Beginners and families want to film themselves indoors and in the garden without learning to fly a large drone or handling bare rotors. We need a mini ducted camera quadcopter for them, sold as a kit with a hand remote that has its own picture screen. The pilot aims the forward camera from the remote and swaps the battery by hand. Some owners will also clip a phone to the remote.

We sell through toy and electronics shops, assemble on our own lines and buy motors, cells, cameras and displays on the open market. Spare propellers and the tool to fit them belong in the box. Knocks against walls and clumsy landings are normal use.

| Need | Target or limit |
|---|---|
| Volume | 100,000 kits a year |
| Aircraft, at any camera angle | 200 wide × 175 long × 55 mm high |
| Flying mass | 150 g at most |
| Supply in flight | 3.7 V nominal, 28 W mean |
| Flight time | 12 min |
| Full-throttle lift at 3.7 V | 1.5 × weight or more |
| Forward camera | straight up to straight down within 4 s |
| Air temperature | flies to 35 °C |
| Drop | 1 m onto a hard floor, then flies again |
| Control range, open field | 100 m |
| Remote with sticks, no phone fitted | 150 × 130 × 75 mm |
| Phone held | up to 75 mm wide |
| Must accept | microSD card, 15 × 11 × 1 mm; USB-C plug, 8.25 × 2.4 mm; charging from 5 V |
| Factory cost of the kit | US$32 at most |

---

**What twelve minutes asks of the rotors**

28 W for 12 min is 5.6 Wh. A 3.7 V, 1,800 mAh pouch cell holds 6.66 Wh, so it leaves 16% in reserve. I budget 119 g for the aircraft, but the pieces add up to nearer 133 g by estimate, and I size the loads on that. Each rotor then lifts 0.133 × 9.81 / 4 = 0.33 N in hover.

Propeller size follows from the time and the outline. With 50 mm propellers the rotors' 25 W or so would rise by 63/50, to about 34 W with the electronics. That empties the cell in under 12 min. Propellers of 72 mm would fill both the 200 mm width and the 175 mm length. They would save about 13% of ideal power, but add about 22% to the plan area of the mouldings, and so to their cost and mass. I choose 63 mm, on centres 100 mm apart across and 75 mm along.

The tips run 2.5 mm or more inside the ducts. At that gap I count on no extra thrust. The ducts serve as bumpers and as structure.

**Driving the propellers**

Hover needs an estimated 2.3 mN·m at 15,000 rpm, or 0.0023 × 1,571 = 3.6 W at each shaft. Brushed motors cost less, but would carry nearly 2 A each through their brushes for the whole flight and would want a reduction gear. I take 1104 brushless outrunners, 9,000 rpm/V, and drive directly. At 3.7 V through 0.36 ohm they reach about 19,700 rpm at 4.2 A. Lift grows with speed squared: (19.7/15)² = 1.72 times hover, or 0.56 N a rotor. Two ball bearings in each motor carry that.

The propellers are PA6, which fills a thin trailing edge and bends at a knock. Two screws drive each one and the shaft centres it.

**Struts, feet and a hard landing**

Each motor stands in a cup on two round struts of 1.9 mm and one open channel that carries its three wires. Soft feet touch the floor, and skids under belly and tail hang 2 mm above it. A round strut bent by those 2 mm sees about 3 × 2,200 × 1.9 × 2 / 26² = 37 MPa, close to ABS's yield of about 40 MPa, and that without the notch at its root. The channel is deeper and would reach about 65 MPa, so the foot has to take roughly 0.8 mm of the travel. If it gives less, the skids must come nearer the floor or the channel be made shallower. A drop test must settle this.

**Keeping walls and hands off the blades**

Two polycarbonate guards snap on, each with two cages and four barbs under the ducts' lips. Polycarbonate takes knocks and doesn't swell in damp air, so the barbs keep their hold. The cost aim decides the layout: the guard is symmetrical about its waist, so one mould serves both sides.

**Fitting a half-turn of camera into a narrow nose**

A servo in line with the camera would need 17 + 18.6 = 35.6 mm before any walls, and the fuselage is 32.6 mm wide. So a 2 g servo stands behind the camera bay and drives through gears of module 0.5 with 34 and 32 teeth. It turns 180 × 32/34 = 169°, within its 180°.

The camera turns in plain moulded seats, half in the frame and half in the upper shell, which suits the cost aim better than bearings. A foam pad takes up the play. Its drag is about 0.3 N × 10.6 mm × 0.8 = 2.5 mN·m, against 5 mN·m rated at the camera.

**The battery and the boards**

A pack loaded through the belly would need a door that carries it in every hard landing. Instead it slides into a trough from the tail and latches with two sprung arms. Its lower edges are rounder than its upper ones, so it enters one way up. Charger and USB-C socket sit in the pack, so a second pack can charge while the first flies.

The cell is good for 15 × 1.8 = 27 A and its blade plug for 20 A, against 18 A at full throttle. The flight board lies above the front of the pack on four silicone dampers. The video board sits in a vented pod under the nose.

Supply leads are 22 AWG and motor wires 28 AWG. The front camera's four loose cores pass through its hollowed right trunnion, with a loop on each side so that they flex instead of pulling. Its five-pole plug cannot enter the four-pole link socket.

**A remote built round screen, thumbs and phone**

The 2.4 inch display sits in the middle, nearer the user than the sticks, which stand 82.6 mm apart. The 10 mm thick cell has a hump of its own under the back; a whole back at that depth would fill the space where the fingers curl. A jaw on a slide pulls 87 mm out of the back against a tension spring. Less two 1.5 mm pads, it takes a phone of 84 mm.

**Moulding at 100,000 a year**

At an assumed 30 s a shot, one cavity makes 100,000 pieces in 833 hours, so nearly every plastic piece is injection moulded. The propellers, 400,000 of each hand with two spares of each, run about 3,300 hours. Shells are ABS, 1 mm thick in the aircraft and 1.8 mm in the remote. The process asks for about a degree of draft, coves in long inside corners, and a 4° lean on the steps of the parting, where the mould halves shut on each other. Flat windows and foam pads are die-cut.

**Building and repairing it**

Motors, wires, battery plug and flight board go into the frame, and the motor and battery leads are soldered from above. Belly pod, servo and camera head follow. The upper shell closes with six screws from below, then come propellers, guards and pack. The remote's lower shell slides 1.6 mm sideways over the USB socket before it is screwed down. An owner unclips a guard and changes a propeller with the screwdriver supplied.

**Check against the brief**

- Volume: met for the mouldings, on the assumed shot time: the slowest, six side keys a kit, take 5,000 of the year's 8,760 hours in one cavity. The pace of the assembly lines is still to be checked.
- Aircraft size: met, 181 × 159 × 48 mm over the guards' clips and the swinging camera, within 200 × 175 × 55 mm.
- Flying mass: met by estimate at 133 g of the 150 g allowed, over my 119 g budget. The kit likewise comes to about 330 g against a budget of 294 g.
- Supply and flight time: the time isn't shown yet. 6.66 Wh / 28 W = 14.3 min to empty, but 12 min takes 84% of the nominal charge, and what the cell yields at some 7.6 A before its voltage is too low to hover must be measured. The 28 W is to be tested with the guards closed, which will raise the draw.
- Lift: 1.72 times the weight by calculation, to be measured with the guards closed. The centre of mass lies about 2.5 mm aft, so the rear rotors have 1.61 times their share. This falls with the cell's voltage.
- Camera: met, 180° in 3 s of the 4 s allowed, at 60°/s, with 0.7° of backlash.
- 35 °C: to be tested. The flight board runs an estimated 50 K over the air, which puts its 85 °C chips at their limit. It must run cooler, by more copper in the board or more air through the vents.
- Drop, wall knocks and control range: to be tested.
- Remote: met, 135 × 116 × 64 mm with the phone holder shut, against 150 × 130 × 75 mm.
- Phone: met, 84 mm where 75 mm is asked, for phones up to about 8 mm thick, which is what fits under the pads' lips. Fully out, the slide keeps only 14 mm in its guides, so the jaw can sway by about 2 mm; with a 75 mm phone it keeps 23 mm.
- Card, plug and 5 V charging: met, by openings of 16 × 2 mm for the card and over 9 × 3 mm for the plug, and by chargers that take 5 V. The pack must come out to charge.
- Cost: not costed. Bought parts, moulding and assembly must be priced and summed against US$32 before release. The shared guard mould, plain camera seats and single tilt axis serve it.

The brief's wish to spare beginners bare rotors is missed. In the guards the gap between inner ring and rim is 14 mm, and the widest opening inside the ring takes a 19 mm circle, so a fingertip can reach the blades. By estimate, a press of about 2.7 N on the inner ring brings it down to them. From below, a hand that catches the aircraft can reach them between the struts. Before release, guards and duct undersides must be closed to a child's finger, and stiff enough that a press can't bring them onto the blades. This adds mass and blocks some air, and the rear rotors have only 1.61 / 1.5, or 7%, of lift to spare. Rotors and electronics already draw nearly all of the 28 W. Still to be worked out are the spacing and depth of the bars above and below, the lift and flight time that they leave, and whether motors and cell must grow to make up for them. The model doesn't have these changes yet: its guards still have the 14 mm gap, the 19 mm openings and an inner ring that gives under a press, and its ducts are still open below. The aircraft has no obstacle sensor.

design.py (build123d, millimetres) builds the pieces and their assembly, and ends with product, the parts list, where each made piece names the folder of its shop programs. Its other words: bodies: what moves as one, the first standing still; joins: how the copies of a body hold; joints: a tree, each at 0 in the pose drawn; after: joints that move first; holds_by: the pair that keeps a setting, or hand, or load; stops: copies that meet at the end of a range; couples: gears, screws, belts and cables; springs: their two ends; cables: drawn only; order: each copy with the way it comes from, and how far; show: about six seconds of the product at work; comes_out: pulls right out; beside: lies by the product; limbs: a latch, tab or flap that bends as part of its piece; yearly: how many are made in a year; spec: the ratings, loads, sizes and flows of such a product; aside: pushed off its place meanwhile; drives: what moves each axis; tools: tool points with their payload; balances: it walks, flies, swims or balances. Part 1 of 3:

FILE: design.py
"""Mini ducted camera quadcopter with its screen remote and the rest of its kit. x: the aircraft's left, y: aft, z: up."""
import math
from functools import cache

from build123d import *


# ---------------------------------------------------------------- aircraft sizes
WALL, DRAFT = 1.0, 1.0
SHUT_OFF = 4  # the lean of every step in a parting, where the mould's halves shut on each other
COVE = WALL / 2  # in the corners between walls
ROTOR_X, ROTOR_Y = 50, 37.5
ROTORS = {"front left": (1, -1), "front right": (-1, -1), "rear right": (-1, 1), "rear left": (1, 1)}
BLADE_AT = {"front left": 199, "front right": 194, "rear right": -33, "rear left": -28}
Z_FLOOR, Z_SEAM, Z_LIP = 17, 21.5, 25.5
BORE_R, MOUTH_R, LIP_R = 33.8, 36.6, 39.1
PEG_R, PEG_AT, PEG_D = 36.3, 3, 1.6  # pegs that locate each bell mouth on its duct band
HALF_W, NOSE_Y, TAIL_Y, NECK_Y, CHEEK_Y = 16.3, -79, 62.5, 61.5, -39
SEAM_RAMP = [(-63, Z_SEAM), (-73, 27)]  # the seam climbs to the nose's foremost line
CHAMFER_X = 13
# side profile of the back: y, z, and how far the cheek's chamfer falls from it
BACK = [(-79.3, 19, 3), (-79, 27, 3), (-78.5, 36, 3.3), (-76.6, 42, 4.4), (-72, 45.2, 5.6), (-63, 46.6, 6.4), (-52, 47, 6.8), (-36, 46.3, 6.8),
        (-19, 45.5, 6.5), (4, 43.3, 5), (33, 39, 3), (50, 36, 2), (58, 34, 1.5), (61.5, 30.5, 1), (62.4, 24, 0.5), (62.6, 19, 0.3)]
CHIN = [(-79.3, 31, 3), (-79, 27, 3), (-77.8, 23.4, 2.8), (-74, 20.8, 2.4), (-68, 19.2, 2), (-62, 18.4, 1.6), (-56, 18.2, 1.5)]
# sections of the spine: y, height of the back, half width of its flat
SPINE = [(-46, 46.8, 12), (-20, 45.5, 11.8), (4, 43.3, 10.8), (33, 39, 9.5), (50, 36, 8.8), (65, 32.6, 8)]
# sections of a shoulder: x, height of its ridge, half length at its foot
SHOULDER = [(11, 39, 36), (16.5, 37.6, 31), (20, 34.6, 25), (25, 31.6, 20), (32, 28.8, 15), (41, 26.8, 11), (49, 25.9, 9)]
SHOULDER_BLEND = 3
BAY_HALF, BAY_Y, BAY_R = 9.8, -55, 2.4
TILT_Y, TILT_Z, TRUNNION_D, TRUNNION_PLAY = -66, 32.5, 5, 0.1
PANEL_Y, PANEL_Z, PANEL_SLOPE, PANEL_W, PANEL_L = -35.2, 46.25, -2.6, 20, 32.6
PANEL_T = 1.0
BUTTON_Y, BUTTON_W, BUTTON_L = 8.8, 7.2, 8
LAMP_Y, LAMP_W, LAMP_L = -12.4, 10.4, 4.8
VENT_AT, VENT_LEAN, VENT_YAW = (14, 38.4, 31), 24, 3
VENT = [(-8, 3.7), (6, 3.1), (8, -3.1), (-5, -3.5)]
VENT_GATE, VENT_GATE_D = (-6.3, 2.4, -3.6), 1.4  # the end of a pip on the insert's back, which takes the gate
SHELL_SCREWS = [(17.8, -58), (37, 0), (17.8, 58)]
BELLY_SCREW = (18.5, -17)
BOSS_D, PILOT_D, CLEAR_D = 3.8, 1.35, 1.9  # for 1.7 thread-forming screws
CUP_R, CUP_BORE_R, Z_CUP_FOOT, Z_CUP_FLOOR, Z_MOTOR, Z_CUP_TOP = 8.75, 7.6, 8.5, 10.1, 11.3, 12.8
STRUT = [(8, 10.6), (34.3, 18)]  # radius and height of a strut's two ends
STRUT_AT, CHANNEL_AT, STRUT_D, CHANNEL_W = (0, 120), -120, 1.9, 3.4
WIRE_BRIDGE = (27, 29.4)  # keeps the wires in their channel, under the blades
MOTOR_H, MOTOR_D, SHAFT_D, MOTOR_PCD = 10.7, 14, 1.5, 6.6
PROP_R, HUB_D, HUB_H, PROP_PCD, PROP_GRIP = 31.5, 10.4, 5, 6.4, 1.5
# blade sections: radius, leading edge (across, height), trailing edge (across, height)
BLADE = [(3, 2.6, 4, -2.8, 0.9), (7, 4, 4.6, -4.4, 0.7), (12, 5.8, 5.6, -6, 0.6), (17, 6.4, 5.8, -6.1, 0.6), (23, 6.2, 4.5, -5.5, 0.6), (28, 5.5, 3.2, -4.6, 0.6),
         (32, 4.6, 2.2, -3.7, 0.6)]  # the pitch eases off toward the tip, which runs inside the duct, clear of the guard
# a blade's aerofoil: share of the chord from the nose, and height over the chord
AEROFOIL = [(0, -0.12), (0, 0.12), (0.03, 0.38, "arc"), (0.1, 0.58), (0.45, 0.72, "arc"), (1, 0.2), (1, -0.2), (0.06, -0.3)]
GUARD_R, GUARD_TOP, GUARD_BAR, GUARD_DEPTH, GUARD_RING_R, GUARD_END = 40, 35, 1.5, 1.8, 23.3, 120
GUARD_CREST = 1.2  # the bars are so much deeper at the inner ring, where a finger presses
CLIP_AT, CLIP_W = (3, 106), 9
BOARD_POSTS = [(10.3, -31), (15, 13.2)]  # the board's first mode, 500 Hz, lies between rotor speed and blade passing
Z_BOARD_POST, DAMPER_FLANGE, BOARD_T, STEP_D, STEP_L = 25.3, 1.4, 1.0, 2.2, 3.3
MODULE, PINION_TEETH, GEAR_TEETH, GEAR_X, GEAR_W, HUB_END = 0.5, 34, 32, 11.6, 2, 14.8
BACKLASH, GEAR_PRESS = 0.1, 0.08  # of the pair of gears, and the interference of each on its shaft
SERVO, SERVO_X, SERVO_Y, SERVO_SHAFT_D = (16.2, 8.2, 17), 10.8, TILT_Y + MODULE * (PINION_TEETH + GEAR_TEETH) / 2, 3
CLAMP_X, CLAMP_Y, CLAMP_T, Z_CLAMP = 5, -43, 1.2, TILT_Z + SERVO[1] / 2
TILT_PAD = (4, 5, 0.8)
BARREL_R, BARREL_HALF, SNOUT_D, SNOUT_L, WINDOW_D = 10.6, 9.3, 16, 12.8, 11.7
BELLY_HALF, BELLY_FRONT, BELLY_REAR, Z_BELLY = 15.4, -54.8, -20, 6
PACK_HALF, PACK_FRONT, PACK_REAR, Z_PACK, PACK_H, PACK_PLAY, PACK_KEY_R = 12.3, -18, 70, 11, 14, 0.2, 3
LATCH_X, LATCH_T, LATCH_H, LATCH_ROOT, LATCH_BARB, LATCH_BEND = 15, 1.4, 5.7, 49, 0.9, 5
DOOR_HALF, CATCH_Y, LATCH_PAD_DROP = LATCH_X + 0.2, NECK_Y - WALL - 0.25, 6
Z_SKID, BELLY_SKID, TAIL_SKID = 2, (11, -44, -30), (5, 28, 46)
CELL = (22, 65, 11.4)
VIDEO_Y, Z_VIDEO, VIDEO_SCREWS, DOWN_CAMERA_Y = -37.4, 12.3, [(-10.8, 5.5), (10.8, 5.5)], -33
VIDEO_RIB_X, BLADE_X = 10.4, 2.5
PLUG_HALF, PLUG_L, PLUG_EAR, PLUG_Y, PLUG_CHEEK_H = 5, 5.3, 1.2, PACK_FRONT - 0.3, 3
Z_FLIGHT = Z_BOARD_POST + DAMPER_FLANGE
Z_PROP = Z_MOTOR + MOTOR_H
PACK_BOARD = (22, 17.4)
Z_PLUG, Z_PACK_BOARD, PACK_BOARD_Y = Z_FLOOR + WALL + 2.5, Z_PACK + 6.5, PACK_FRONT + 1.2 + PACK_BOARD[1] / 2
BULKHEAD_Y, CELL_Y = PACK_BOARD_Y + PACK_BOARD[1] / 2 + 0.1, PACK_REAR - 2.2 - CELL[1]  # their front faces
SWITCH_SCREWS, SWITCH_DROP = [(0, 1), (0, -6.4)], 5.6
KEY_PLAY = 0.25  # between a key's flange and its shell, so that no key is held down


# ---------------------------------------------------------------- helpers
UP = (Align.CENTER, Align.CENTER, Align.MIN)


def lean(height, draft=DRAFT):
    return abs(height) * math.tan(math.radians(draft))


def both(points):
    """Each point and its mirror image across the centre line."""
    return [(s * x, y) for x, y in points for s in (1, -1)]


def outline(points, r=0):
    face = Face(Wire.make_polygon([Vector(*p) for p in points]))
    return face.fillet_2d(r, face.vertices()) if r else face


def rect(x0, x1, y0, y1, z=0, r=0):
    return outline([(x0, y0, z), (x1, y0, z), (x1, y1, z), (x0, y1, z)], r)


def slab(x0, x1, y0, y1, z0, z1, r=0, draft=DRAFT):
    """A block that has its size at z0 and narrows toward z1."""
    face = rect(x0, x1, y0, y1, z0, r)
    face = face if face.normal_at().Z * (z1 - z0) > 0 else -face
    if not draft:
        return Solid.extrude(face, (0, 0, z1 - z0))
    d = lean(z1 - z0, draft)
    return Solid.make_loft([face.outer_wire(), rect(x0 + d, x1 - d, y0 + d, y1 - d, z1, r and r - d).outer_wire()], True)


def post(x, y, z0, z1, d, draft=DRAFT):
    """A boss or core pin that has its diameter at z0 and narrows toward z1."""
    base = Plane((x, y, z0), x_dir=(1, 0, 0), z_dir=(0, 0, math.copysign(1, z1 - z0)))
    if not draft:
        return Solid.make_cylinder(d / 2, abs(z1 - z0), base)
    return Solid.make_cone(d / 2, d / 2 - lean(z1 - z0, draft), abs(z1 - z0), base)


def coved(solid, r, level):
    """The solid with the edges of its lowest (0) or highest (-1) face rounded."""
    return solid.fillet(r, solid.edges().group_by(Axis.Z)[level])


def rod(start, end, d):
    way = Vector(end) - Vector(start)
    return Solid.make_cylinder(d / 2, way.length, Plane(start, z_dir=way))


def contour(points, plane=Plane.XZ):
    """A closed face on the plane; a point with a third value is the middle of an arc."""
    at, edges, k = [plane.from_local_coords(p[:2]) for p in points + points[:1]], [], 0
    while k < len(points):
        arc = k + 1 < len(points) and len(points[k + 1]) == 3
        edges.append(Edge.make_three_point_arc(*at[k:k + 3]) if arc else Edge.make_line(*at[k:k + 2]))
        k += 1 + arc
    return Face(Wire(edges))


def turned(points):
    return Solid.revolve(contour(points), 360, Axis.Z)


def across(points, x0, x1):
    """A side profile (y, z) drawn out from x0 to x1."""
    return Solid.extrude(contour(points, Plane.YZ.offset(x0)), (x1 - x0, 0, 0))


def inset(points, depths):
    """A clockwise profile with each point moved inward."""
    out = []
    for k, (p, d) in enumerate(zip(points, depths)):
        a, b, c = (Vector(*q[:2]) for q in (points[max(k - 1, 0)], p, points[min(k + 1, len(points) - 1)]))
        way = sum((v.normalized() for v in (b - a, c - b) if v.length), Vector()).normalized()
        out.append((p[0] + way.Y * d, p[1] - way.X * d))
    return out


def duct_places(angle=0, radius=0, z=0):
    """A place in each duct, its x pointing from the rotor's axis; the angle runs from outboard toward the nearer end of the aircraft."""
    c, s = polar(1, angle)
    return [Location((sx * (ROTOR_X + radius * c), sy * (ROTOR_Y + radius * s), z), math.degrees(math.atan2(sy * s, sx * c))) for sx, sy in ROTORS.values()]


def in_ducts(solid, angle=0):
    return [place * solid for place in duct_places(angle)]


# ---------------------------------------------------------------- the aircraft's skin
def chamfered(rows, t, sense=1):
    """A side profile lofted across the fuselage, with a chamfer down each side; t mm under the skin."""
    def wire(x, depths):
        points = [Vector(x, *p) for p in inset(rows, [sense * d for d in depths])]
        run = [0]
        for a, b in zip(rows, rows[1:]):
            run.append(run[-1] + math.dist(a[:2], b[:2]))
        corner = Vector(x, points[-1].Y, points[0].Z + sense * -1)
        ends = [Edge.make_line(points[-1], corner), Edge.make_line(corner, points[0])]
        return Wire([Edge.make_spline(points, parameters=run), *ends])
    flat, side = CHAMFER_X - 0.6 * t, HALF_W + 0.3 - 1.15 * t
    top, low = [t] * len(rows), [max(r[2] + 0.3 * t, 1.1 * t) for r in rows]
    solid = Solid.make_loft([wire(-side, low), wire(-flat, top), wire(flat, top), wire(side, low)], True)
    creases = [e for e in solid.edges() if abs(abs(e.center().X) - flat) < 0.01]
    return solid.fillet(2.5 - t, sorted(creases, key=lambda e: e.length)[-2:]) if sense > 0 else solid


@cache
def spine(t=0.0):
    """The fuselage above the seam: sloping flanks behind, upright cheeks in front, under one arched back."""
    def section(y, h, w):
        half = [(HALF_W - 0.1 - t, 18), (HALF_W - 0.3 - t, Z_LIP - 0.4 - 0.3 * t), (w + 1.7 - t, h - 1.9 - 0.45 * t), (w - 0.9 - 0.7 * t, h + 0.9 - 0.75 * t),
                (w - 1.5 - t, h + 3)]
        return Wire.make_polygon([(s * x, y, z) for s, side in ((1, half), (-1, half[::-1])) for x, z in side])
    flanks = Solid.make_loft([section(*row) for row in SPINE])
    def plan(z, w):
        half = [(w, NOSE_Y - 2), (w, CHEEK_Y - 0.5 * t), (w - 5, CHEEK_Y + 7 - 0.8 * t)]
        return Wire.make_polygon([(s * x, y - lean(z - 18), z) for s, side in ((1, half), (-1, half[::-1])) for x, y in side])
    cheeks = Solid.make_loft([plan(z, HALF_W - t - lean(z - 18, 0.7)) for z in (18, 50)], True)
    roof = chamfered(BACK, t)
    if not t:
        return flanks.fuse(cheeks) & roof
    cabin = flanks & roof  # inside, a cove runs along both edges of the roof
    return cabin.fillet(COVE, [e for e in creases(cabin, roof, flanks) if (e @ 0.5).Z > Z_LIP + 3 and abs((e @ 0.5).X) > 1]).fuse(cheeks & roof)


@cache
def shoulders(t=0.0):
    """The deck between the ducts, and the fairing that sweeps up from it to each flank."""
    def arch(x, h, half):
        foot = Z_LIP - 1.6
        points = [Vector(x, half * u, foot - 1.15 * t + (h - foot) * rise) for u, rise in ((-1, 0), (-0.6, 0.48), (-0.25, 0.9), (0, 1), (0.25, 0.9), (0.6, 0.48), (1, 0))]
        return Wire([Edge.make_spline(points), Edge.make_line(points[-1], points[0])])
    fairing = Solid.make_loft([arch(x - t * (x == SHOULDER[-1][0]), h, half) for x, h, half in SHOULDER])
    deck = slab(-ROTOR_X + t, ROTOR_X - t, -NECK_Y + t, NECK_Y - t, Z_SEAM - t, Z_LIP - t, draft=DRAFT if t else -DRAFT)
    return (coved(deck, COVE, -1) if t else deck).fuse(fairing, fairing.mirror(Plane.YZ))


def blended_shoulders():
    """The shoulders on the spine, with a blend along each crease between them."""
    body = shoulders().fuse(spine())
    skin = shoulders().shell()
    creases = [e for e in body.edges() if e.center().Z > 30 and abs(e.center().X) > CHAMFER_X - 1 and skin.distance_to(e @ 0.5) < 0.01 and spine().shell().distance_to(e @ 0.5) < 0.01]
    return body.fillet(SHOULDER_BLEND, creases)


def bay(t=0.0, z0=Z_SEAM - 3, z1=50, draft=0.7):
    """The opening between the cheeks."""
    return slab(-BAY_HALF - t, BAY_HALF + t, -95, BAY_Y + t, z0, z1, BAY_R + t, -draft)


def below_seam(reach=150):
    half = HALF_W + 6
    nose = across([(SEAM_RAMP[0][0], 0), *SEAM_RAMP, (-reach, SEAM_RAMP[-1][1]), (-reach, 0)], -half, half) & slab(-half, half, -reach, 0, 0, 30, draft=SHUT_OFF)
    return slab(-reach, reach, -reach, reach, -60, Z_SEAM, draft=0).fuse(nose)


def mouth():
    return turned([(0, 15), (BORE_R - 0.1, 15), (BORE_R, Z_SEAM), (34.7, 23.6, "arc"), (MOUTH_R, Z_LIP), (MOUTH_R + 9, Z_LIP + 16), (0, Z_LIP + 16)])


def mouth_outside():
    return [(BORE_R + WALL, Z_SEAM), (35.6, 23.1, "arc"), (MOUTH_R + 0.6, Z_LIP - WALL)]


PANEL = Location((0, PANEL_Y, PANEL_Z), (PANEL_SLOPE, 0, 0))


def vent_place(side):
    """Origin on the flank, z straight out to the side, y up."""
    return Plane((side * VENT_AT[0], *VENT_AT[1:]), x_dir=(0, side, 0), z_dir=(side, 0, 0)).location


def vent_lean(side):
    """The flank's slope at the vent."""
    return Rot(-VENT_LEAN, side * VENT_YAW, 0)


def vent_outline(side, z):
    return outline([(side * u, v, z) for u, v in VENT], 1)


def vent_window(side, reach=4):
    return vent_place(side) * Solid.extrude(vent_outline(side, -3.4), (0, 0, 3.4 + reach))


def panel_window(z0=-1.8, z1=2):
    return PANEL * slab(-PANEL_W / 2 - 0.2, PANEL_W / 2 + 0.2, -PANEL_L / 2 - 0.2, PANEL_L / 2 + 0.2, z0, z1, 1.9, 0)


def pack_way(t=0.0, y1=TAIL_Y + 9):
    """The trough in which the battery slides; t mm outside it."""
    half, low, high = PACK_HALF + PACK_PLAY + t, Z_PACK - 0.1 - t, Z_FLOOR + 0.5 if t else Z_SEAM + 1
    solid = slab(-half, half, PACK_FRONT - 0.2 - t, y1, low, high, draft=-DRAFT)
    solid = solid.fillet(PACK_KEY_R + t, solid.edges().filter_by(Axis.Y).group_by(Axis.Z)[0])
    return solid.fillet(COVE + t, solid.faces().sort_by(Axis.Y)[0].edges().sort_by(Axis.Z)[:-1])


def latch_doorway(more=0.0):
    """The opening in the tail for the pack's two latch arms, whose barbs catch behind its jambs."""
    return slab(-DOOR_HALF - 0.05 - more, DOOR_HALF + 0.05 + more, NECK_Y - 2 * WALL, TAIL_Y + 3, Z_SEAM, Z_PACK_SEAM + LATCH_H + 0.3 + more).fuse(
        slab(-DOOR_HALF, DOOR_HALF, NECK_Y - 2 * WALL, TAIL_Y + 3, Z_FLOOR + WALL, Z_SEAM, draft=-DRAFT))


def behind_tail():
    """The frame's tail leans under, so that the mould shuts in its face across the trough and the doorway."""
    return across([(TAIL_Y, Z_SEAM), (TAIL_Y + 9, Z_SEAM), (TAIL_Y + 9, 0), (TAIL_Y - lean(Z_SEAM, SHUT_OFF), 0)], -HALF_W - 1, HALF_W + 1)


def skids(x, y0, y1, top):
    """Two runners under the fuselage, which take a hard landing once feet and struts have given way by Z_SKID."""
    half = WALL / 2 + 0.1
    side = across([(y0 - 4, top + 1), (y0 + 1, Z_SKID), (y1 - 1, Z_SKID), (y1 + 4, top + 1)], -x - 1, x + 1)
    return [slab(s * x - half, s * x + half, y0 - 5, y1 + 5, top + 0.3, Z_SKID, draft=0.7) & side for s in (1, -1)]


def trunnion_notch(x, play=TRUNNION_PLAY):
    r = TRUNNION_D / 2 + play
    foot = r + lean(TILT_Z - 18, SHUT_OFF)
    return across([(TILT_Y - foot, 18), (TILT_Y - r, TILT_Z), (TILT_Y, TILT_Z + r, "arc"), (TILT_Y + r, TILT_Z), (TILT_Y + foot, 18)], -x, x)


def creases(solid, *bodies):
    """The solid's edges along which the skins of these bodies meet."""
    skins = [body.shell() for body in bodies]
    return [e for e in solid.edges() if all(skin.distance_to(e @ 0.5) < 0.01 for skin in skins)]


@cache
def make_upper_shell():
    """Back, cheeks, shoulders and the four bell mouths in one moulding."""
    ring = turned([(30, Z_SEAM), *mouth_outside(), (LIP_R, Z_LIP - WALL), (LIP_R, Z_LIP), (30, Z_LIP)])
    ring_wall = turned([(0, 15), (BORE_R + WALL - 0.1, 15), *mouth_outside(), (MOUTH_R + 0.95, Z_LIP - 0.3), (MOUTH_R + 10.4, Z_LIP + 16), (0, Z_LIP + 16)])
    room = shoulders(WALL).cut(*in_ducts(ring_wall)).fuse(spine(WALL).cut(*in_ducts(post(0, 0, 15, Z_LIP, 2 * (BORE_R + WALL) - 0.4, 0)))).cut(bay(WALL))
    room = room.fillet(COVE, creases(room, bay(WALL), chamfered(BACK, WALL)))
    with BuildPart() as shell:
        add(blended_shoulders())
        add(in_ducts(ring))
        add(in_ducts(mouth()), mode=Mode.SUBTRACT)
        add(spine())
        add([bay(), below_seam(), trunnion_notch(BAY_HALF + 2)], mode=Mode.SUBTRACT)
        add(room, mode=Mode.SUBTRACT)
        add([panel_window(), vent_window(1), vent_window(-1)], mode=Mode.SUBTRACT)
        # the battery's doorway and the ribs that hold it down
        add(slab(-PACK_HALF - 2 * PACK_PLAY, PACK_HALF + 2 * PACK_PLAY, TAIL_Y - 3, TAIL_Y + 3, Z_SEAM, Z_PACK + PACK_H + PACK_PLAY), mode=Mode.SUBTRACT)
        add(latch_doorway(), mode=Mode.SUBTRACT)
        add([slab(x - 0.47, x + 0.47, 38, 57, Z_PACK + PACK_H + PACK_PLAY, 40, draft=-0.6) & chamfered(BACK, WALL / 2) for x in (-6, 6)])
        fillet(shell.edges(Select.NEW), COVE)
        add(PANEL * slab(-PANEL_W / 2 - 1.3, PANEL_W / 2 + 1.3, -PANEL_L / 2 - 1.3, PANEL_L / 2 + 1.3, -2.2, -PANEL_T, 2.5, 0), mode=Mode.SUBTRACT)
        for x, y in both(SHELL_SCREWS):
            top = Z_LIP - 0.5 if y else 26.6
            add(post(x, y, Z_FLOOR + WALL, top, BOSS_D - 0.2, -0.7).cut(*in_ducts(post(0, 0, 15, Z_SEAM, 2 * (BORE_R + WALL) + 0.6, 0))))
            add(post(x, y, Z_FLOOR + WALL, top - 1.2, PILOT_D + 0.05, 0.5), mode=Mode.SUBTRACT)
        add(in_ducts(post(PEG_R, 0, Z_SEAM, Z_LIP - 0.5, 3.4, -DRAFT).cut(mouth()).fuse(post(PEG_R, 0, Z_SEAM, Z_SEAM - 2.8, PEG_D, 0)), PEG_AT))
    return shell.part


@cache
def hull(t=0.0):
    """The fuselage below the seam, with the tray between the ducts."""
    tray = slab(-ROTOR_X + t, ROTOR_X - t, -NECK_Y + t, NECK_Y - t, Z_SEAM + t, Z_FLOOR + t)
    tail = slab(-HALF_W + 0.2 + t, HALF_W - 0.2 - t, 50, TAIL_Y - t, Z_SEAM + t, Z_FLOOR + t)
    chin = chamfered(CHIN, t, -1) & slab(-HALF_W + 0.1 + t, HALF_W - 0.1 - t, NOSE_Y - 2, -57, 29, 15, draft=0.7)
    return tray.fuse(tail, chin)


def strut_z(r):
    (r0, z0), (r1, z1) = STRUT
    return z0 + (z1 - z0) * (r - r0) / (r1 - r0)


def channel(half, low, high, r0, r1):
    face = contour([(r0, strut_z(r0) + low), (r1, strut_z(r1) + low), (r1, strut_z(r1) + high), (r0, strut_z(r0) + high)], Plane.XZ.offset(half))
    return Solid.extrude(face, (0, 2 * half, 0))


FLOOR_SLOTS = [(-13.6, -7.9, -45.5, -36.5), (7.9, 13.6, -45, -37), (-6, 6, -38.5, -29)]  # over the video board's two sockets, and for its cooling air


@cache
def make_frame():
    """Tray, chin, duct bands, struts and motor cups in one moulding."""
    band_r, floor, bay_wall = BORE_R + WALL, Z_FLOOR + WALL, bay(WALL, 30, 14, -0.7)
    room = coved(hull(WALL).cut(*in_ducts(post(0, 0, Z_SEAM + 2, 15, 2 * band_r - 0.1, -DRAFT)), bay_wall), COVE, 0)
    room = room.fillet(COVE, creases(room, bay_wall, chamfered(CHIN, WALL, -1)))
    bore = turned([(0, 14), (BORE_R, 14), (BORE_R, Z_FLOOR), (BORE_R - 0.1, STRUT[1][1]), (BORE_R, Z_SEAM), (BORE_R, 23), (0, 23)])
    cup = turned([(0, Z_CUP_FLOOR), (CUP_R - 1.4, Z_CUP_FLOOR), (CUP_R - 1.3, Z_CUP_FOOT), (CUP_R - 0.3, Z_CUP_FOOT), (CUP_R, Z_CUP_FLOOR + 0.6),
                  (CUP_R - 0.1, Z_CUP_TOP), (CUP_BORE_R, Z_CUP_TOP), (CUP_BORE_R - 0.1, Z_MOTOR), (0, Z_MOTOR)])
    seat, servo_end, servo_foot, servo_half = TRUNNION_D / 2 + TRUNNION_PLAY, SERVO_X - SERVO[2], Z_CLAMP - SERVO[0], SERVO[1] / 2 + 0.03
    with BuildPart() as frame:
        add(hull())
        add(in_ducts(post(0, 0, Z_SEAM, Z_FLOOR, 2 * band_r)))
        add(below_seam(), mode=Mode.INTERSECT)
        add([*in_ducts(bore), bay(0.05, 30, 14)], mode=Mode.SUBTRACT)
        add(room, mode=Mode.SUBTRACT)
        # battery trough with its skids and doorway, and the seat of the battery plug
        add(pack_way(WALL, TAIL_Y - 0.2))
        fillet([e for e in frame.edges().filter_by_position(Axis.Z, Z_FLOOR - 0.01, Z_FLOOR + 0.01)
                if abs(e.center().X) < PACK_HALF + 2 * WALL and PACK_FRONT - 2 * WALL < e.center().Y < NECK_Y], COVE)
        add(skids(*TAIL_SKID, Z_PACK - 0.1 - WALL))
        fillet(frame.edges(Select.NEW), COVE)
        add([pack_way(), latch_doorway(), behind_tail()], mode=Mode.SUBTRACT)
        # the plug's ears stand between a wall, which takes the pack's push, and two cheeks, which take its pull
        ear_x, plug_back = PLUG_HALF + PLUG_EAR, PLUG_Y - PLUG_L
        add(slab(-ear_x, ear_x, plug_back - 1.2, plug_back - 0.03, floor - 0.2, floor + 1.4, draft=0))
        add([slab(*sorted((s * (PLUG_HALF + 0.03), s * ear_x)), plug_back + PLUG_EAR + 0.05, PLUG_Y - 0.5, floor - 0.2, floor + PLUG_CHEEK_H, draft=0.5) for s in (1, -1)])
        # motor cups on two round struts and a wire channel
        add(in_ducts(cup))
        for angle in STRUT_AT:
            add(in_ducts(rod((STRUT[0][0] + 0.1, 0, STRUT[0][1]), (STRUT[1][0], 0, STRUT[1][1]), STRUT_D), angle))
        add(in_ducts(channel(CHANNEL_W / 2 + WALL, -0.6, 2.1, CUP_BORE_R, BORE_R + 0.6), CHANNEL_AT))
        add(in_ducts(channel(CHANNEL_W / 2, 0.5, 9, CUP_BORE_R - 0.6, band_r + 0.8) & post(0, 0, Z_MOTOR + 0.05, 30, 90, 0), CHANNEL_AT), mode=Mode.SUBTRACT)
        add(in_ducts(channel(CHANNEL_W / 2 + WALL, 1.9, 2.9, *WIRE_BRIDGE), CHANNEL_AT))
        add(in_ducts(channel(CHANNEL_W / 2, -1, 1, WIRE_BRIDGE[0] - 0.3, WIRE_BRIDGE[1] + 0.3), CHANNEL_AT), mode=Mode.SUBTRACT)
        with Locations(*duct_places(CHANNEL_AT, z=Z_MOTOR)):
            Cylinder(1.7, 6, mode=Mode.SUBTRACT)
            with PolarLocations(MOTOR_PCD / 2, 3, 60):
                Cylinder(0.8, 6, mode=Mode.SUBTRACT)
        add(in_ducts(post(PEG_R, 0, Z_SEAM, Z_SEAM - 2.8, 3.8), PEG_AT))
        add(in_ducts(post(PEG_R, 0, Z_SEAM, Z_SEAM - 3, PEG_D + 0.2, 0), PEG_AT), mode=Mode.SUBTRACT)
        # tongues that carry the camera's trunnions
        for s in (1, -1):
            x0, x1 = sorted((s * (BAY_HALF + 0.15), s * (BAY_HALF + 1.45)))
            tongue = slab(x0, x1, TILT_Y - 2 * seat, TILT_Y + 2 * seat, 18.5, TILT_Z - 1, draft=0.6) & trunnion_notch(BAY_HALF + 2, 0)
            add(tongue & chamfered(CHIN, WALL / 2, -1).fuse(slab(-20, 20, -70, -60, 25, 40, draft=0)))
        add(rod((-12, TILT_Y, TILT_Z), (12, TILT_Y, TILT_Z), 2 * seat), mode=Mode.SUBTRACT)
        # cradle and end stops of the tilt servo
        for x0, top in ((servo_end - 1.3, servo_foot + 7), (SERVO_X + 0.05, servo_foot + 2.4)):
            add(slab(x0, x0 + 1.25, SERVO_Y - 2.5, SERVO_Y + 2.5, floor - 0.2, top, draft=0.6))
        for x in (CLAMP_X, -CLAMP_X):
            add(slab(x - 0.65, x + 0.65, SERVO_Y + servo_half, CLAMP_Y, floor - 0.2, TILT_Z + 1, draft=0.6))
            add(slab(x - 0.55, x + 0.55, BAY_Y + 0.8, CLAMP_Y, floor - 0.2, Z_SEAM - 0.2, draft=0.6))
            add(post(x, CLAMP_Y, Z_CLAMP, floor - 0.2, BOSS_D + 0.1, -0.7))
            add([post(x, CLAMP_Y, Z_CLAMP, Z_CLAMP - 6, PILOT_D + 0.05, 0.5), post(x, CLAMP_Y, Z_FLOOR, Z_CLAMP - 7, 2.4, 0.7)], mode=Mode.SUBTRACT)
        add(slab(servo_end - 0.03, SERVO_X, SERVO_Y - servo_half, SERVO_Y + servo_half, servo_foot, Z_SEAM, draft=0), mode=Mode.SUBTRACT)
        # bosses, screw holes and cable ways
        for (x, y), top in [(p, Z_BOARD_POST) for p in both(BOARD_POSTS)] + [(p, Z_SEAM) for p in both([BELLY_SCREW])]:
            add(post(x, y, top, floor - 0.2, BOSS_D, -DRAFT))
            add(post(x, y, top, Z_FLOOR, PILOT_D + 0.08, 0.5), mode=Mode.SUBTRACT)
        add([post(x, y, Z_FLOOR, floor, CLEAR_D, 0) for x, y in both(SHELL_SCREWS)], mode=Mode.SUBTRACT)
        add([slab(*slot, Z_FLOOR, floor, 1, 0) for slot in FLOOR_SLOTS], mode=Mode.SUBTRACT)
    return frame.part


def bar(a, b, width=GUARD_BAR):
    a, b = Vector(*a), Vector(*b)
    side = (b - a).normalized().cross(Vector(0, 0, width / 2))
    return outline([tuple(p) for p in (a + side, b + side, b - side, a - side)])


def guard_dome(drop, crest=0.0):
    """The cage's dome round one rotor, drop mm under its top; a crest raises it most at the inner ring."""
    hub = GUARD_TOP - 0.2 - drop + crest / 2
    return [(0, hub), (6, hub), (GUARD_RING_R, GUARD_TOP - 2.8 - drop + crest, "arc"), (GUARD_R - 1.1 * drop, GUARD_TOP - 8.3 - 0.4 * drop)]


Z_BARB, BARB_W = Z_LIP - WALL - 0.2, 4.6


def clip():
    """A tab that hangs from the guard's rim, with a barb that catches under the duct's lip."""
    def swept(profile, width):
        sweep = math.degrees(width / GUARD_R)
        return Rot(0, 0, -sweep / 2) * Solid.revolve(contour(profile), sweep, Axis.Z)
    tab = [(LIP_R + 0.1, Z_LIP + 0.4), (GUARD_R - 0.1, Z_LIP + 0.9), (GUARD_R + 0.6, Z_BARB + 0.4), (GUARD_R + 0.4, Z_BARB - 1.9), (LIP_R + 0.4, Z_BARB - 1.9),
           (LIP_R + 0.1, Z_BARB - 0.6)]
    barb = [(LIP_R + 0.5, Z_BARB), (LIP_R + 0.5, Z_BARB - 1.8), (LIP_R - 0.65, Z_BARB - 0.6), (LIP_R - 0.65, Z_BARB)]
    return swept(tab, CLIP_W).fuse(swept(barb, BARB_W - 0.8))


def clip_window(angle, reach=3):
    """The slot over a barb, through which a slide forms it."""
    return Location((*polar(LIP_R, angle), 0), 90 * round(angle / 90)) * slab(-1.4, reach, -BARB_W / 2, BARB_W / 2, Z_BARB, Z_LIP, draft=0)


@cache
def make_guard():
    """Two cages joined at the waist, about the line through their rotors; the same piece serves both sides."""
    inner, outer = (-2.7, 0.6), (4, 1.2)
    spokes = [[polar(GUARD_R - 0.5, GUARD_END), polar(GUARD_RING_R, 121.5), inner, polar(GUARD_RING_R, -94.5), (-0.9, -ROTOR_Y - 0.5)],
              [polar(GUARD_R - 0.8, 40), polar(GUARD_RING_R, 39), outer, polar(GUARD_RING_R, -53), polar(GUARD_R - 0.8, -56)]]
    with BuildSketch() as plan:
        Circle(GUARD_R + 1)
        Circle(GUARD_R - 1.9, mode=Mode.SUBTRACT)
        Polygon((0, 0), polar(60, GUARD_END + 1), (-60, 0), (-60, -60), (0, -60), align=None, mode=Mode.SUBTRACT)
        with BuildSketch() as ring:
            Circle(GUARD_RING_R + GUARD_BAR / 2)
            Circle(GUARD_RING_R - GUARD_BAR / 2, mode=Mode.SUBTRACT)
        add([bar(a, b) for line in spokes for a, b in zip(line, line[1:])] + [bar(inner, outer, 3.6), bar((-1.7, -ROTOR_Y), (17, -ROTOR_Y), 3.4)])
        with Locations(*[p for line in spokes for p in line[1:-1]]):
            Circle(GUARD_BAR / 2 + 0.05)
    openings = [Face(w) for w in plan.face().inner_wires()]
    web = Face(plan.face().outer_wire()).cut(*[Face(o.outer_wire().offset_2d(-2).offset_2d(2)) for o in openings])
    top, under = guard_dome(0, GUARD_CREST), guard_dome(GUARD_DEPTH)
    dome = [*top, (GUARD_R, Z_LIP - 0.9), (LIP_R + 0.1, Z_LIP - 0.9), (LIP_R + 0.1, Z_LIP), (under[-1][0] - 0.1, Z_LIP), *under[::-1]]
    with BuildPart() as cage:
        add(Rot(0, 0, -135) * turned(dome))
        extrude(web, 40, dir=(0, 0, 1), mode=Mode.INTERSECT)
        add([Rot(0, 0, angle) * clip() for angle in CLIP_AT])
        add([*map(clip_window, CLIP_AT), slab(-50, 50, -60, -ROTOR_Y, 0, 40, draft=0), post(0, -2 * ROTOR_Y, 0, Z_LIP, 2 * LIP_R + 0.2, 0)], mode=Mode.SUBTRACT)
    with BuildPart() as guard:
        with Locations((0, ROTOR_Y)):
            add(cage.part)
        mirror(about=Plane.XZ)
    return guard.part


def blade_section(r, lead_y, lead_z, trail_y, trail_z):
    """The aerofoil at one radius: a round nose, and a back that falls to a thin trailing edge."""
    points = [(lead_y + (trail_y - lead_y) * share, lead_z + (trail_z - lead_z) * share + height, *arc) for share, height, *arc in AEROFOIL]
    return contour(points, Plane.YZ.offset(r)).outer_wire()


@cache
def make_propeller_a():
    """Three blades, turning anticlockwise from above."""
    blade = Solid.make_loft([blade_section(*row) for row in BLADE]) & Solid.extrude(outline([(0, -11.4), (PROP_R - 9, -9), (PROP_R - 0.1, -3.4), (PROP_R - 0.1, 4),
        (PROP_R - 9, 10.4), (0, 11.4)], 2.5), (0, 0, 2 * HUB_H))
    with BuildPart() as propeller:
        add(post(0, 0, 0, HUB_H, HUB_D, 0.6))
        with PolarLocations(0, 3):
            add(blade)
        add(post(0, 0, 0, HUB_H, SHAFT_D + 0.05, 0), mode=Mode.SUBTRACT)
        for y in (PROP_PCD / 2, -PROP_PCD / 2):
            add([post(0, y, 0, HUB_H, 1.5, 0), post(0, y, HUB_H, PROP_GRIP, 2.36, 0.5), post(y * 0.94, 0, 0, HUB_H - 1.2, 2.3)], mode=Mode.SUBTRACT)
    return propeller.part


def make_propeller_b():
    """The clockwise hand."""
    with BuildPart() as propeller:
        add(make_propeller_a().mirror(Plane.XZ))
    return propeller.part


# ---------------------------------------------------------------- the aircraft's smaller mouldings
def make_top_panel():
    """Set into the back from inside; it carries the button, the lamp window and the switch board."""
    with BuildPart() as panel:
        with BuildSketch():
            RectangleRounded(PANEL_W, PANEL_L, 1.7)
        extrude(amount=-PANEL_T)
        with BuildSketch(Plane.XY.offset(-PANEL_T)):
            RectangleRounded(PANEL_W + 2.4, PANEL_L + 2.4, 2.4)
            RectangleRounded(PANEL_W - 2.4, PANEL_L - 2.4, 1, mode=Mode.SUBTRACT)
        extrude(amount=-1.1)
        with BuildSketch():
            with Locations((0, BUTTON_Y)):
                RectangleRounded(BUTTON_W + 0.4, BUTTON_L + 0.4, 1.2)
            with Locations((0, LAMP_Y)):
                RectangleRounded(LAMP_W + 0.2, LAMP_L + 0.2, 1.3)
        extrude(amount=-WALL, mode=Mode.SUBTRACT)
        for x, y in SWITCH_SCREWS:
            add(post(x, y, -0.9, -SWITCH_DROP, BOSS_D))
            add(post(x, y, -SWITCH_DROP, -PANEL_T, PILOT_D + 0.05, 0.5), mode=Mode.SUBTRACT)
    return panel.part


def make_power_button():
    under = PANEL_T + KEY_PLAY
    with BuildPart() as button:
        with BuildSketch(Plane.XY.offset(-under)):
            RectangleRounded(BUTTON_W, BUTTON_L, 1)
        extrude(amount=under + 0.4)
        chamfer(button.edges().group_by(Axis.Z)[-1], 0.3)
        with BuildSketch(Plane.XY.offset(-under)):
            RectangleRounded(BUTTON_W + 2.4, BUTTON_L + 2, 1)
            RectangleRounded(BUTTON_W - 2.2, BUTTON_L - 2.6, 0.5, mode=Mode.SUBTRACT)
        extrude(amount=-1.1)
        add(post(0, 0, -0.9, SWITCH_H - SWITCH_DROP, 2, 0))
    return button.part


def make_lamp_window():
    with BuildPart() as window:
        with BuildSketch(Plane.XY.offset(-PANEL_T)):
            RectangleRounded(LAMP_W, LAMP_L, 1.2)
        extrude(amount=PANEL_T)
        with BuildSketch(Plane.XY.offset(-PANEL_T)):
            RectangleRounded(LAMP_W + 3, LAMP_L + 0.2, 1)
        extrude(amount=-1.05)
    return window.part


def vent_insert(side):
    with BuildPart() as vent:
        extrude(Face(vent_outline(side, -4).outer_wire().offset_2d(-0.04)), 8, dir=(0, 0, 1))
        add(vent_lean(side) * slab(-12, 12, -8, 8, -1.4, 0.4, draft=0), mode=Mode.INTERSECT)
        with BuildSketch():
            with Locations(*[(side * (0.25 + 2.3 * k), 0) for k in range(-2, 3)]):
                SlotOverall(4.6, 1.25, rotation=90 + side * 20)
        extrude(amount=4, both=True, mode=Mode.SUBTRACT)
        u, v, z = VENT_GATE
        add(post(side * u, v, z, z + 2, VENT_GATE_D, -DRAFT))
    return vent.part


def make_vent_left():
    return vent_insert(1)


def make_vent_right():
    return vent_insert(-1)


def make_belly_cover():
    """The pod under the nose, for the video board and the downward camera."""
    def tub(t):
        solid = slab(-BELLY_HALF + t, BELLY_HALF - t, BELLY_FRONT + t, BELLY_REAR - t, Z_FLOOR, Z_BELLY + t, 4 - t, 2)
        return solid.fillet(3 - t, solid.edges().group_by(Axis.Z)[0])
    with BuildPart() as cover:
        add(tub(0))
        for x, y in both([SHELL_SCREWS[0], BELLY_SCREW]):
            root = (math.copysign(BELLY_HALF - 1.6, x), BELLY_FRONT + 2.4 if y < VIDEO_Y else BELLY_REAR - 3)
            extrude(Pos(0, 0, Z_FLOOR) * bar(root, (x, y), 3.2), WALL, dir=(0, 0, -1))
            add(post(x, y, Z_FLOOR, Z_FLOOR - WALL, 4.4, 0))
            add(post(x, y, Z_FLOOR, Z_FLOOR - WALL, CLEAR_D, 0), mode=Mode.SUBTRACT)
        add(tub(WALL), mode=Mode.SUBTRACT)
        add(post(0, DOWN_CAMERA_Y, Z_BELLY + 0.8, Z_BELLY + 2, WINDOW_D + 2.3, 0))
        add([post(0, DOWN_CAMERA_Y, Z_BELLY + WALL, Z_BELLY + 2, WINDOW_D + 0.3, 0), post(0, DOWN_CAMERA_Y, Z_BELLY, Z_BELLY + WALL, WINDOW_D - 2.4, 0)], mode=Mode.SUBTRACT)
        for x, y in VIDEO_SCREWS:
            add(post(x, VIDEO_Y + y, Z_VIDEO, Z_BELLY + 0.7, BOSS_D, -DRAFT))
            add(post(x, VIDEO_Y + y, Z_VIDEO, Z_BELLY + 1.2, PILOT_D + 0.05, 0.5), mode=Mode.SUBTRACT)
        add([slab(x - 0.45, x + 0.45, BELLY_FRONT + 0.6, BELLY_FRONT + 5.6, Z_VIDEO, Z_BELLY + 0.5, draft=-0.7) & tub(WALL / 2) for x in (-VIDEO_RIB_X, VIDEO_RIB_X)])
        add(skids(*BELLY_SKID, Z_BELLY))
        # cooling air enters here, and the rear rotors draw it out through the floor and the side vents
        with BuildSketch(Plane.XY.offset(Z_BELLY)):
            with Locations((0, VIDEO_Y - 8.8)), GridLocations(3, 0, 6, 1):
                SlotOverall(9, 1.8, rotation=90)
        extrude(amount=WALL, mode=Mode.SUBTRACT)
    return cover.part


FOOT_R = CUP_R - 1.1


def make_foot():
    """A soft plug under each motor cup, over the motor's screws."""
    top = Z_CUP_FLOOR - 0.1
    with BuildPart() as foot:
        add(turned([(0, 0), (1.1, 0), (1.5, 0.4), (2, 4.4), (FOOT_R, Z_CUP_FOOT - 0.2), (FOOT_R - 0.1, top), (FOOT_R - 1.3, top), (FOOT_R - 1.4, Z_CUP_FOOT + 0.2), (1, 5.2),
                    (0, 5.2)]))
    return foot.part


def make_damper():
    """A grommet in each hole of the flight board."""
    f, t = DAMPER_FLANGE, BOARD_T
    with BuildPart() as damper:
        add(turned([(STEP_D / 2, 0), (2.3, 0), (2.3, f), (1.68, f), (1.68, f + t), (2.3, f + t), (2.1, 2 * f + t), (STEP_D / 2, 2 * f + t)]))
    return damper.part


def barrel(t, sign):
    """Half of the camera's barrel: x is the tilt axis, z the line of sight."""
    r, x = BARREL_R - t, BARREL_HALF - 0.9 - 0.55 * t
    return Rot(0, 90, 0) * turned([(0, -x - 2), (r - 2, -x - 2), (r, -x), (r, x), (r - 2, x + 2), (0, x + 2)]) & slab(-BARREL_HALF + 1.1 * t, BARREL_HALF - 1.1 * t, -13, 13,
        0, sign * 12)


CAMERA_PEGS = [(6.9, 6.2), (-6.9, -6.2)]
CAMERA_SCREWS, SCREW_WELL_D, SCREW_WELL_FLOOR = [(-5.8, 6.4), (5.8, -6.4)], 3.5, 1.2
KEY_FLATS, Z_WINDOW, WINDOW_T, CHIN_TAB = 3.6, SNOUT_L - 1.3, 1.2, (6, 0.7)
BEZEL_SEAT_D, GATE_POCKET = WINDOW_D + 2.35, (1.5, 2.4, 0.6)  # a pocket under the bezel takes its gate's stub


def keyed(x0, x1, less=0.0):
    """The trunnion's end, with two flats."""
    return rod((x0, 0, 0), (x1, 0, 0), TRUNNION_D - 0.2 - less) & slab(x0, x1, -4, 4, -(KEY_FLATS - less) / 2, (KEY_FLATS - less) / 2, draft=0)


def lead_in(shaft, axis):
    """The shaft with its far end chamfered."""
    return shaft.chamfer(0.3, None, shaft.faces().sort_by(axis)[-1].edges())


def lead_way(more=0.0):
    """The groove in the right trunnion for the camera's lead."""
    r = 1.1 + more
    return across([(-r - 0.9, -3), (-r, 0), (0, r, "arc"), (r, 0), (r + 0.9, -3)], -GEAR_X - more, -7)


def make_camera_front():
    with BuildPart() as front:
        add(barrel(0, 1))
        add(post(0, 0, 5, SNOUT_L, SNOUT_D + 0.3))
        add(slab(-CHIN_TAB[0] / 2, CHIN_TAB[0] / 2, -SNOUT_D / 2 - CHIN_TAB[1] - 0.1, 1 - SNOUT_D / 2, 5, SNOUT_L - 0.3, 0.6))
        add([barrel(WALL, 1), post(0, 0, 4, Z_WINDOW - WALL, SNOUT_D - 1.8)], mode=Mode.SUBTRACT)
        add(post(0, 0, Z_WINDOW - 0.5, 5, 9.3))  # seat of the camera module
        add([post(0, 0, 5, SNOUT_L, 7.2, 0.6), post(0, 0, Z_WINDOW, SNOUT_L, BEZEL_SEAT_D, 0)], mode=Mode.SUBTRACT)
        (reach, width, depth), rim = GATE_POCKET, BEZEL_SEAT_D / 2
        add(slab(rim - reach - WALL, rim + 0.5, -width / 2 - WALL, width / 2 + WALL, Z_WINDOW - 0.5, Z_WINDOW - depth - WALL) & post(0, 0, 5, Z_WINDOW, SNOUT_D - 0.8, 0))
        add(slab(rim - reach, rim, -width / 2, width / 2, Z_WINDOW, Z_WINDOW - depth, 0.3, 0) & post(0, 0, 5, SNOUT_L, BEZEL_SEAT_D, 0), mode=Mode.SUBTRACT)
        add([rod((BARREL_HALF - 1.1 * WALL, 0, 0), (GEAR_X, 0, 0), TRUNNION_D), lead_in(keyed(GEAR_X, HUB_END - 0.2), Axis.X),
             rod((1.1 * WALL - BARREL_HALF, 0, 0), (-GEAR_X, 0, 0), TRUNNION_D)])
        add(lead_way(), mode=Mode.SUBTRACT)  # way for the lead
        for x, y in CAMERA_PEGS:
            add(post(x, y, 0, 10, 3.5, -DRAFT) & barrel(WALL / 2, 1))
            add(post(x, y, 0, 3, PEG_D + 0.2, 0), mode=Mode.SUBTRACT)
        for x, y in CAMERA_SCREWS:
            add(post(x, y, 0, Z_WINDOW - 0.5, BOSS_D, -DRAFT) & barrel(WALL / 2, 1).fuse(post(0, 0, 1, SNOUT_L, SNOUT_D - 0.8, 0)))
            add(post(x, y, 0, 4.6, PILOT_D + 0.05, 0.5), mode=Mode.SUBTRACT)
    return front.part


def make_camera_back():
    with BuildPart() as back:
        add(barrel(0, -1))
        add([barrel(WALL, -1), rod((-12, 0, 0), (12, 0, 0), TRUNNION_D + 0.1)], mode=Mode.SUBTRACT)
        for x, y in CAMERA_PEGS:
            add([post(x, y, 0, -10, 3.2, -DRAFT) & barrel(WALL / 2, -1), post(x, y, 0, 2.6, PEG_D, 0)])
        for x, y in CAMERA_SCREWS:
            add(post(x, y, 0, -11, SCREW_WELL_D + 2 * WALL, -DRAFT) & barrel(WALL / 2, -1))
            add([post(x, y, -SCREW_WELL_FLOOR, -11, SCREW_WELL_D, -DRAFT), post(x, y, 0, -SCREW_WELL_FLOOR, CLEAR_D, 0)], mode=Mode.SUBTRACT)
    return back.part


def make_lens_bezel():
    with BuildPart() as bezel:
        with BuildSketch():
            Circle(WINDOW_D / 2 + 1.14)
            Circle(WINDOW_D / 2 + 0.15, mode=Mode.SUBTRACT)
        extrude(amount=SNOUT_L - Z_WINDOW + 0.1)
    return bezel.part


def make_lens_window():
    """A flat cover in front of each camera module."""
    with BuildPart() as window:
        Cylinder(WINDOW_D / 2, WINDOW_T, align=UP)
    return window.part


def gear_face(teeth):
    """Involute teeth of 20 degrees, the first along x."""
    pitch = MODULE * teeth / 2
    base, root, tip = pitch * math.cos(math.radians(20)), pitch - 1.25 * MODULE, pitch + MODULE
    involute = lambda r: math.tan(a := math.acos(min(base / r, 1))) - a
    half = lambda r: math.degrees((math.pi * MODULE / 2 - BACKLASH / 2) / (2 * pitch) + involute(pitch) - involute(r))
    points = []
    for k in range(teeth):
        at = lambda r, s: polar(r, 360 * k / teeth + s * half(r))
        points += [at(root, -1), (*at(pitch, -1), "arc"), at(tip, -1), at(tip, 1), (*at(pitch, 1), "arc"), at(root, 1)]
    return contour(points, Plane.XY)


def make_tilt_gear():
    """Pressed on the trunnion's flats."""
    with BuildPart() as gear:
        extrude(gear_face(GEAR_TEETH), GEAR_W)
        add(post(0, 0, 0, HUB_END - GEAR_X, 7.2, 0))
        add(Rot(0, -90, 0) * keyed(0, HUB_END - GEAR_X, GEAR_PRESS), mode=Mode.SUBTRACT)
    return gear.part


def d_shaft(z0, z1, d):
    return post(0, 0, z0, z1, d, 0) & slab(-d, d / 2 - 0.4, -d, d, z0, z1, draft=0)

def make_tilt_pinion():
    """Pressed on the servo's flatted shaft, and kept on by the cheek like the gear.."""
    with BuildPart() as pinion:
        extrude(gear_face(PINION_TEETH), GEAR_W)
        add(post(0, 0, 0, HUB_END - GEAR_X, 6, 0))
        add(d_shaft(0, HUB_END - GEAR_X, SERVO_SHAFT_D - GEAR_PRESS), mode=Mode.SUBTRACT)
    return pinion.part


def make_motor_clamp():
    """A strap that two screws shut over the tilt servo, with a lip behind its end."""
    end, back = SERVO_X - SERVO[2], CLAMP_Y - SERVO_Y
    with BuildPart() as clamp:
        add(slab(end - 1.3, CLAMP_X + 2.2, 0.4 - SERVO[1] / 2, back + 2.2, 0, CLAMP_T, 1, 0))
        add(slab(end - 1.25, end - 0.05, -2.5, 2.5, 0, -1.6))
        with Locations((CLAMP_X, back), (-CLAMP_X, back)):
            Cylinder(CLEAR_D / 2, 4, mode=Mode.SUBTRACT)
    return clamp.part


def make_tilt_pad():
    """Soft foam on the bay's back wall."""
    with BuildPart() as pad:
        with BuildSketch():
            RectangleRounded(*TILT_PAD[:2], PAD_CORNER)
        extrude(amount=TILT_PAD[2])
    return pad.part


Z_PACK_SEAM = Z_PACK_BOARD + BOARD_T
LEDGE_Y = (PACK_BOARD_Y - 6, PACK_BOARD_Y + 3)


def pack_tub(z_end, t):
    """Half of the battery's case from its seam to z_end, t mm under the skin."""
    def block(ends, r):
        return slab(-PACK_HALF + t, PACK_HALF - t, PACK_FRONT + t - ends, PACK_REAR - t + ends, Z_PACK_SEAM, z_end + math.copysign(t, Z_PACK_SEAM - z_end), r, 0.7)
    solid, prism, edge = block(0, 1.6 - 0.8 * t), block(2, 0), 1.2 - 0.7 * t
    if z_end > Z_PACK_SEAM:
        return coved(solid, edge, -1)
    # the tray's long edges are rounder than the lid's, so the pack enters one way up only
    return coved(solid, edge, 0) & prism.fillet(PACK_KEY_R - t, prism.edges().filter_by(Axis.Y).group_by(Axis.Z)[0])


def pack_half(z_end):
    return pack_tub(z_end, 0).cut(pack_tub(z_end, 0.95))


def pack_mouths():
    """Doorways of the USB-C charging socket, below the board, and of the contact block above it."""
    return [slab(-half, half, PACK_FRONT - 1, PACK_FRONT + 1.6, Z_PACK_SEAM, z, draft=SHUT_OFF) for half, z in ((4.9, Z_PACK_BOARD - 3.4), (5.4, Z_PACK_SEAM + 4.2))]


def make_battery_tray():
    with BuildPart() as tray:
        add(pack_half(Z_PACK))
        for s in (1, -1):  # ledges for the board
            x0, x1 = sorted((s * (PACK_HALF - 0.6), s * (PACK_HALF - 2.1)))
            add([slab(x0, x1, y - 0.5, y + 0.5, Z_PACK_BOARD, Z_PACK, draft=-0.7) & pack_tub(Z_PACK, 0.5) for y in LEDGE_Y])
        # the bulkhead takes the push of both plugs from the board's edge, and keeps it off the cell
        bulkhead = slab(-PACK_HALF, PACK_HALF, BULKHEAD_Y, BULKHEAD_Y + WALL, Z_PACK_SEAM, Z_PACK, draft=-0.7)
        add(bulkhead & pack_tub(Z_PACK, 0.5))
        fillet([e for e in creases(tray.part, bulkhead, pack_tub(Z_PACK, 0.95)) if e.center().Z < Z_PACK_SEAM - 1], COVE)
        add(pack_mouths()[0], mode=Mode.SUBTRACT)
    return tray.part


def latch_arm():
    """A sprung arm beside the pack with a barb, and behind the tail a ribbed pad: finger and thumb pinch both pads and draw the pack out."""
    inner, crank, pad, seam = LATCH_X - LATCH_T, TAIL_Y + 0.4, LATCH_X + 1, Plane.XY.offset(Z_PACK_SEAM)
    ribs = [p for k in range(4) for p in ((pad + 0.4, PACK_REAR - 0.6 - 1.5 * k), (pad, PACK_REAR - 1.35 - 1.5 * k))]
    grip = [(pad - LATCH_T, crank + 1.5), (pad - LATCH_T, PACK_REAR), (pad, PACK_REAR), *ribs]
    plan = [(PACK_HALF - 0.6, LATCH_ROOT + 0.5), (PACK_HALF - 0.1, LATCH_ROOT + 0.5), (PACK_HALF + 0.05, LATCH_ROOT + 0.15, "arc"), (PACK_HALF + 0.4, LATCH_ROOT),
            (inner - 0.4, LATCH_ROOT), (inner - 0.12, LATCH_ROOT + 0.12, "arc"), (inner, LATCH_ROOT + 0.4), (inner, crank + 0.5),
            *grip, (LATCH_X, crank), (LATCH_X, CATCH_Y), (LATCH_X + LATCH_BARB, CATCH_Y),
            (LATCH_X + LATCH_BARB, CATCH_Y - 0.4), (LATCH_X, CATCH_Y - 3), (LATCH_X, LATCH_ROOT - 0.4), (PACK_HALF + 0.7, LATCH_ROOT - 1.6),
            (PACK_HALF + 0.1, LATCH_ROOT - 2.2, "arc"), (PACK_HALF - 0.1, LATCH_ROOT - 3), (PACK_HALF - 0.6, LATCH_ROOT - 3)]
    with BuildPart(mode=Mode.PRIVATE) as arm:
        extrude(contour(plan, seam), LATCH_H, dir=(0, 0, 1), taper=0.6)
        extrude(contour(grip, seam), LATCH_PAD_DROP, dir=(0, 0, -1), taper=0.6)
        # the pad's top falls away behind the tail
        add(across([(crank, Z_PACK_SEAM + LATCH_H), (PACK_REAR + 0.5, Z_PACK_SEAM + 0.3), (PACK_REAR + 0.5, Z_PACK_SEAM + LATCH_H)], PACK_HALF, pad + 1), mode=Mode.SUBTRACT)
    return arm.part


def make_battery_lid():
    arm = latch_arm()
    with BuildPart() as lid:
        add([pack_half(Z_PACK + PACK_H), arm, arm.mirror(Plane.YZ)])
        for s in (1, -1):  # ribs that hold the board down and locate the lid in the tray
            x0, x1 = sorted((s * (PACK_HALF - 0.6), s * (PACK_HALF - 2.1)))
            add([slab(x0, x1, y - 0.5, y + 0.5, Z_PACK_SEAM, Z_PACK + PACK_H - 0.6, draft=-0.7) for y in LEDGE_Y])
            y0, y1 = BULKHEAD_Y + WALL + 0.05, CELL_Y - 0.1
            add([slab(x0, x1, y0, y1, Z_PACK_SEAM, Z_PACK + PACK_H - 0.6, draft=-0.6),
                 slab(*sorted((s * (PACK_HALF - WALL), s * (PACK_HALF - 2.1))), y0, y1, Z_PACK_SEAM, Z_PACK_SEAM - 1.5, 0.45, 0)])
        add(slab(-7, 7, PACK_REAR - 1.9, PACK_REAR - 0.6, Z_PACK_SEAM, Z_PACK + PACK_H - 0.6, draft=-0.7))
        add(slab(-7, 7, PACK_REAR - 1.9, PACK_REAR - 1, Z_PACK_SEAM, Z_PACK_SEAM - 1.5, draft=0))
        add(pack_mouths()[1], mode=Mode.SUBTRACT)
        with BuildSketch(Plane.XY.offset(Z_PACK + PACK_H)):  # vents, through which the charge lamp shows
            with Locations((0, PACK_BOARD_Y + 3)), GridLocations(2.6, 0, 4, 1):
                SlotOverall(7, 1.3, rotation=90)
        extrude(amount=-WALL, mode=Mode.SUBTRACT)
    return lid.part


PAD_CORNER, BAROMETER_PAD = 1, (8, 5, 5)


def make_barometer_pad():
    """Open-cell foam, pressed over the barometer and stuck to the board at both ends."""
    with BuildPart() as pad:
        with BuildSketch():
            RectangleRounded(*BAROMETER_PAD[:2], PAD_CORNER)
        extrude(amount=BAROMETER_PAD[2])
    return pad.part


# ---------------------------------------------------------------- bare boards
FLIGHT_SIDE = [(13, -37), (13, -10.2), (18.2, -10.2), (18.2, 14), (15.8, 16.5), (13, 17.5), (13, 31)]
FLIGHT_OUTLINE = FLIGHT_SIDE + [(-x, y) for x, y in FLIGHT_SIDE[::-1]]
PHASE_X, PHASE_Y, PHASE_HOLE = 16.4, (3.4, 5.7, 8), 0.9
SUPPLY_PADS, SUPPLY_HOLE = both([(BLADE_X, -28.6)]), 1.5
BAROMETER_AT, ANTENNA_AT, REMOTE_ANTENNA_AT = (8.5, 21.5), (3, 29.4), (19.5, 64.5)
ANTENNA_RISE, ANTENNA_RUN, ANTENNA_FALL = 8, 24, 7
VIDEO_BOARD, SWITCH_BOARD, SWITCH_H = (27, 30.4), (15, 28), 2.5
VIDEO_SOCKET, TILT_SOCKET, SWITCH_SOCKET = (3.8, -33.4), (-4.1, -33.4), (0, -17.6)  # on the flight board
CAMERA_SOCKET, LINK_SOCKET, FLOW_SOCKET, PANEL_SOCKET = (-10.7, -3.6), (10.7, -3.6), (0, -5.2), (0, 9.6)
SOCKET_H, SOCKET_MOUTH, FLEX_MOUTH = 3.6, 2.6, 4.4  # JST SH upright and side entry, Hirose FH12
CELL_PADS, REMOTE_CELL_SOCKET, DISPLAY_SOCKET = [(8, 6.7), (-8, 6.7)], (-28, 30), (-34, 0)
SENSOR_PADS, SENSOR_Y = both([(0.9, 7.3)]), CELL_Y + 25  # the cell's thermistor
DAMPER_HOLE, BOARD_HOLE = 3.4, 2.0


def corners(width, length, y=0.0):
    return [(width / 2, y - length / 2), (width / 2, y + length / 2), (-width / 2, y + length / 2), (-width / 2, y - length / 2)]


def bare_board(points, radius, thickness, holes=(), d=BOARD_HOLE):
    with BuildPart() as board:
        with BuildSketch():
            add(outline(points, radius))
            if holes:
                with Locations(*holes):
                    Circle(d / 2, mode=Mode.SUBTRACT)
        extrude(amount=thickness, dir=(0, 0, 1))
    return board.part


def make_flight_board():
    return bare_board(FLIGHT_OUTLINE, 1.5, BOARD_T, both(BOARD_POSTS), DAMPER_HOLE)


def make_video_board():
    return bare_board(corners(*VIDEO_BOARD), 2.5, BOARD_T, VIDEO_SCREWS)


def make_switch_board():
    return bare_board(corners(*SWITCH_BOARD, -1), 1.5, BOARD_T, SWITCH_SCREWS)


def make_battery_board():
    return bare_board(corners(*PACK_BOARD), 1, BOARD_T)


# ---------------------------------------------------------------- bought parts of the aircraft
BASE_H, BEARING_D, BEARING_H, BEARING_Z, BELL_T = 2.2, 4, 1.2, (1, 6.8), 2.1
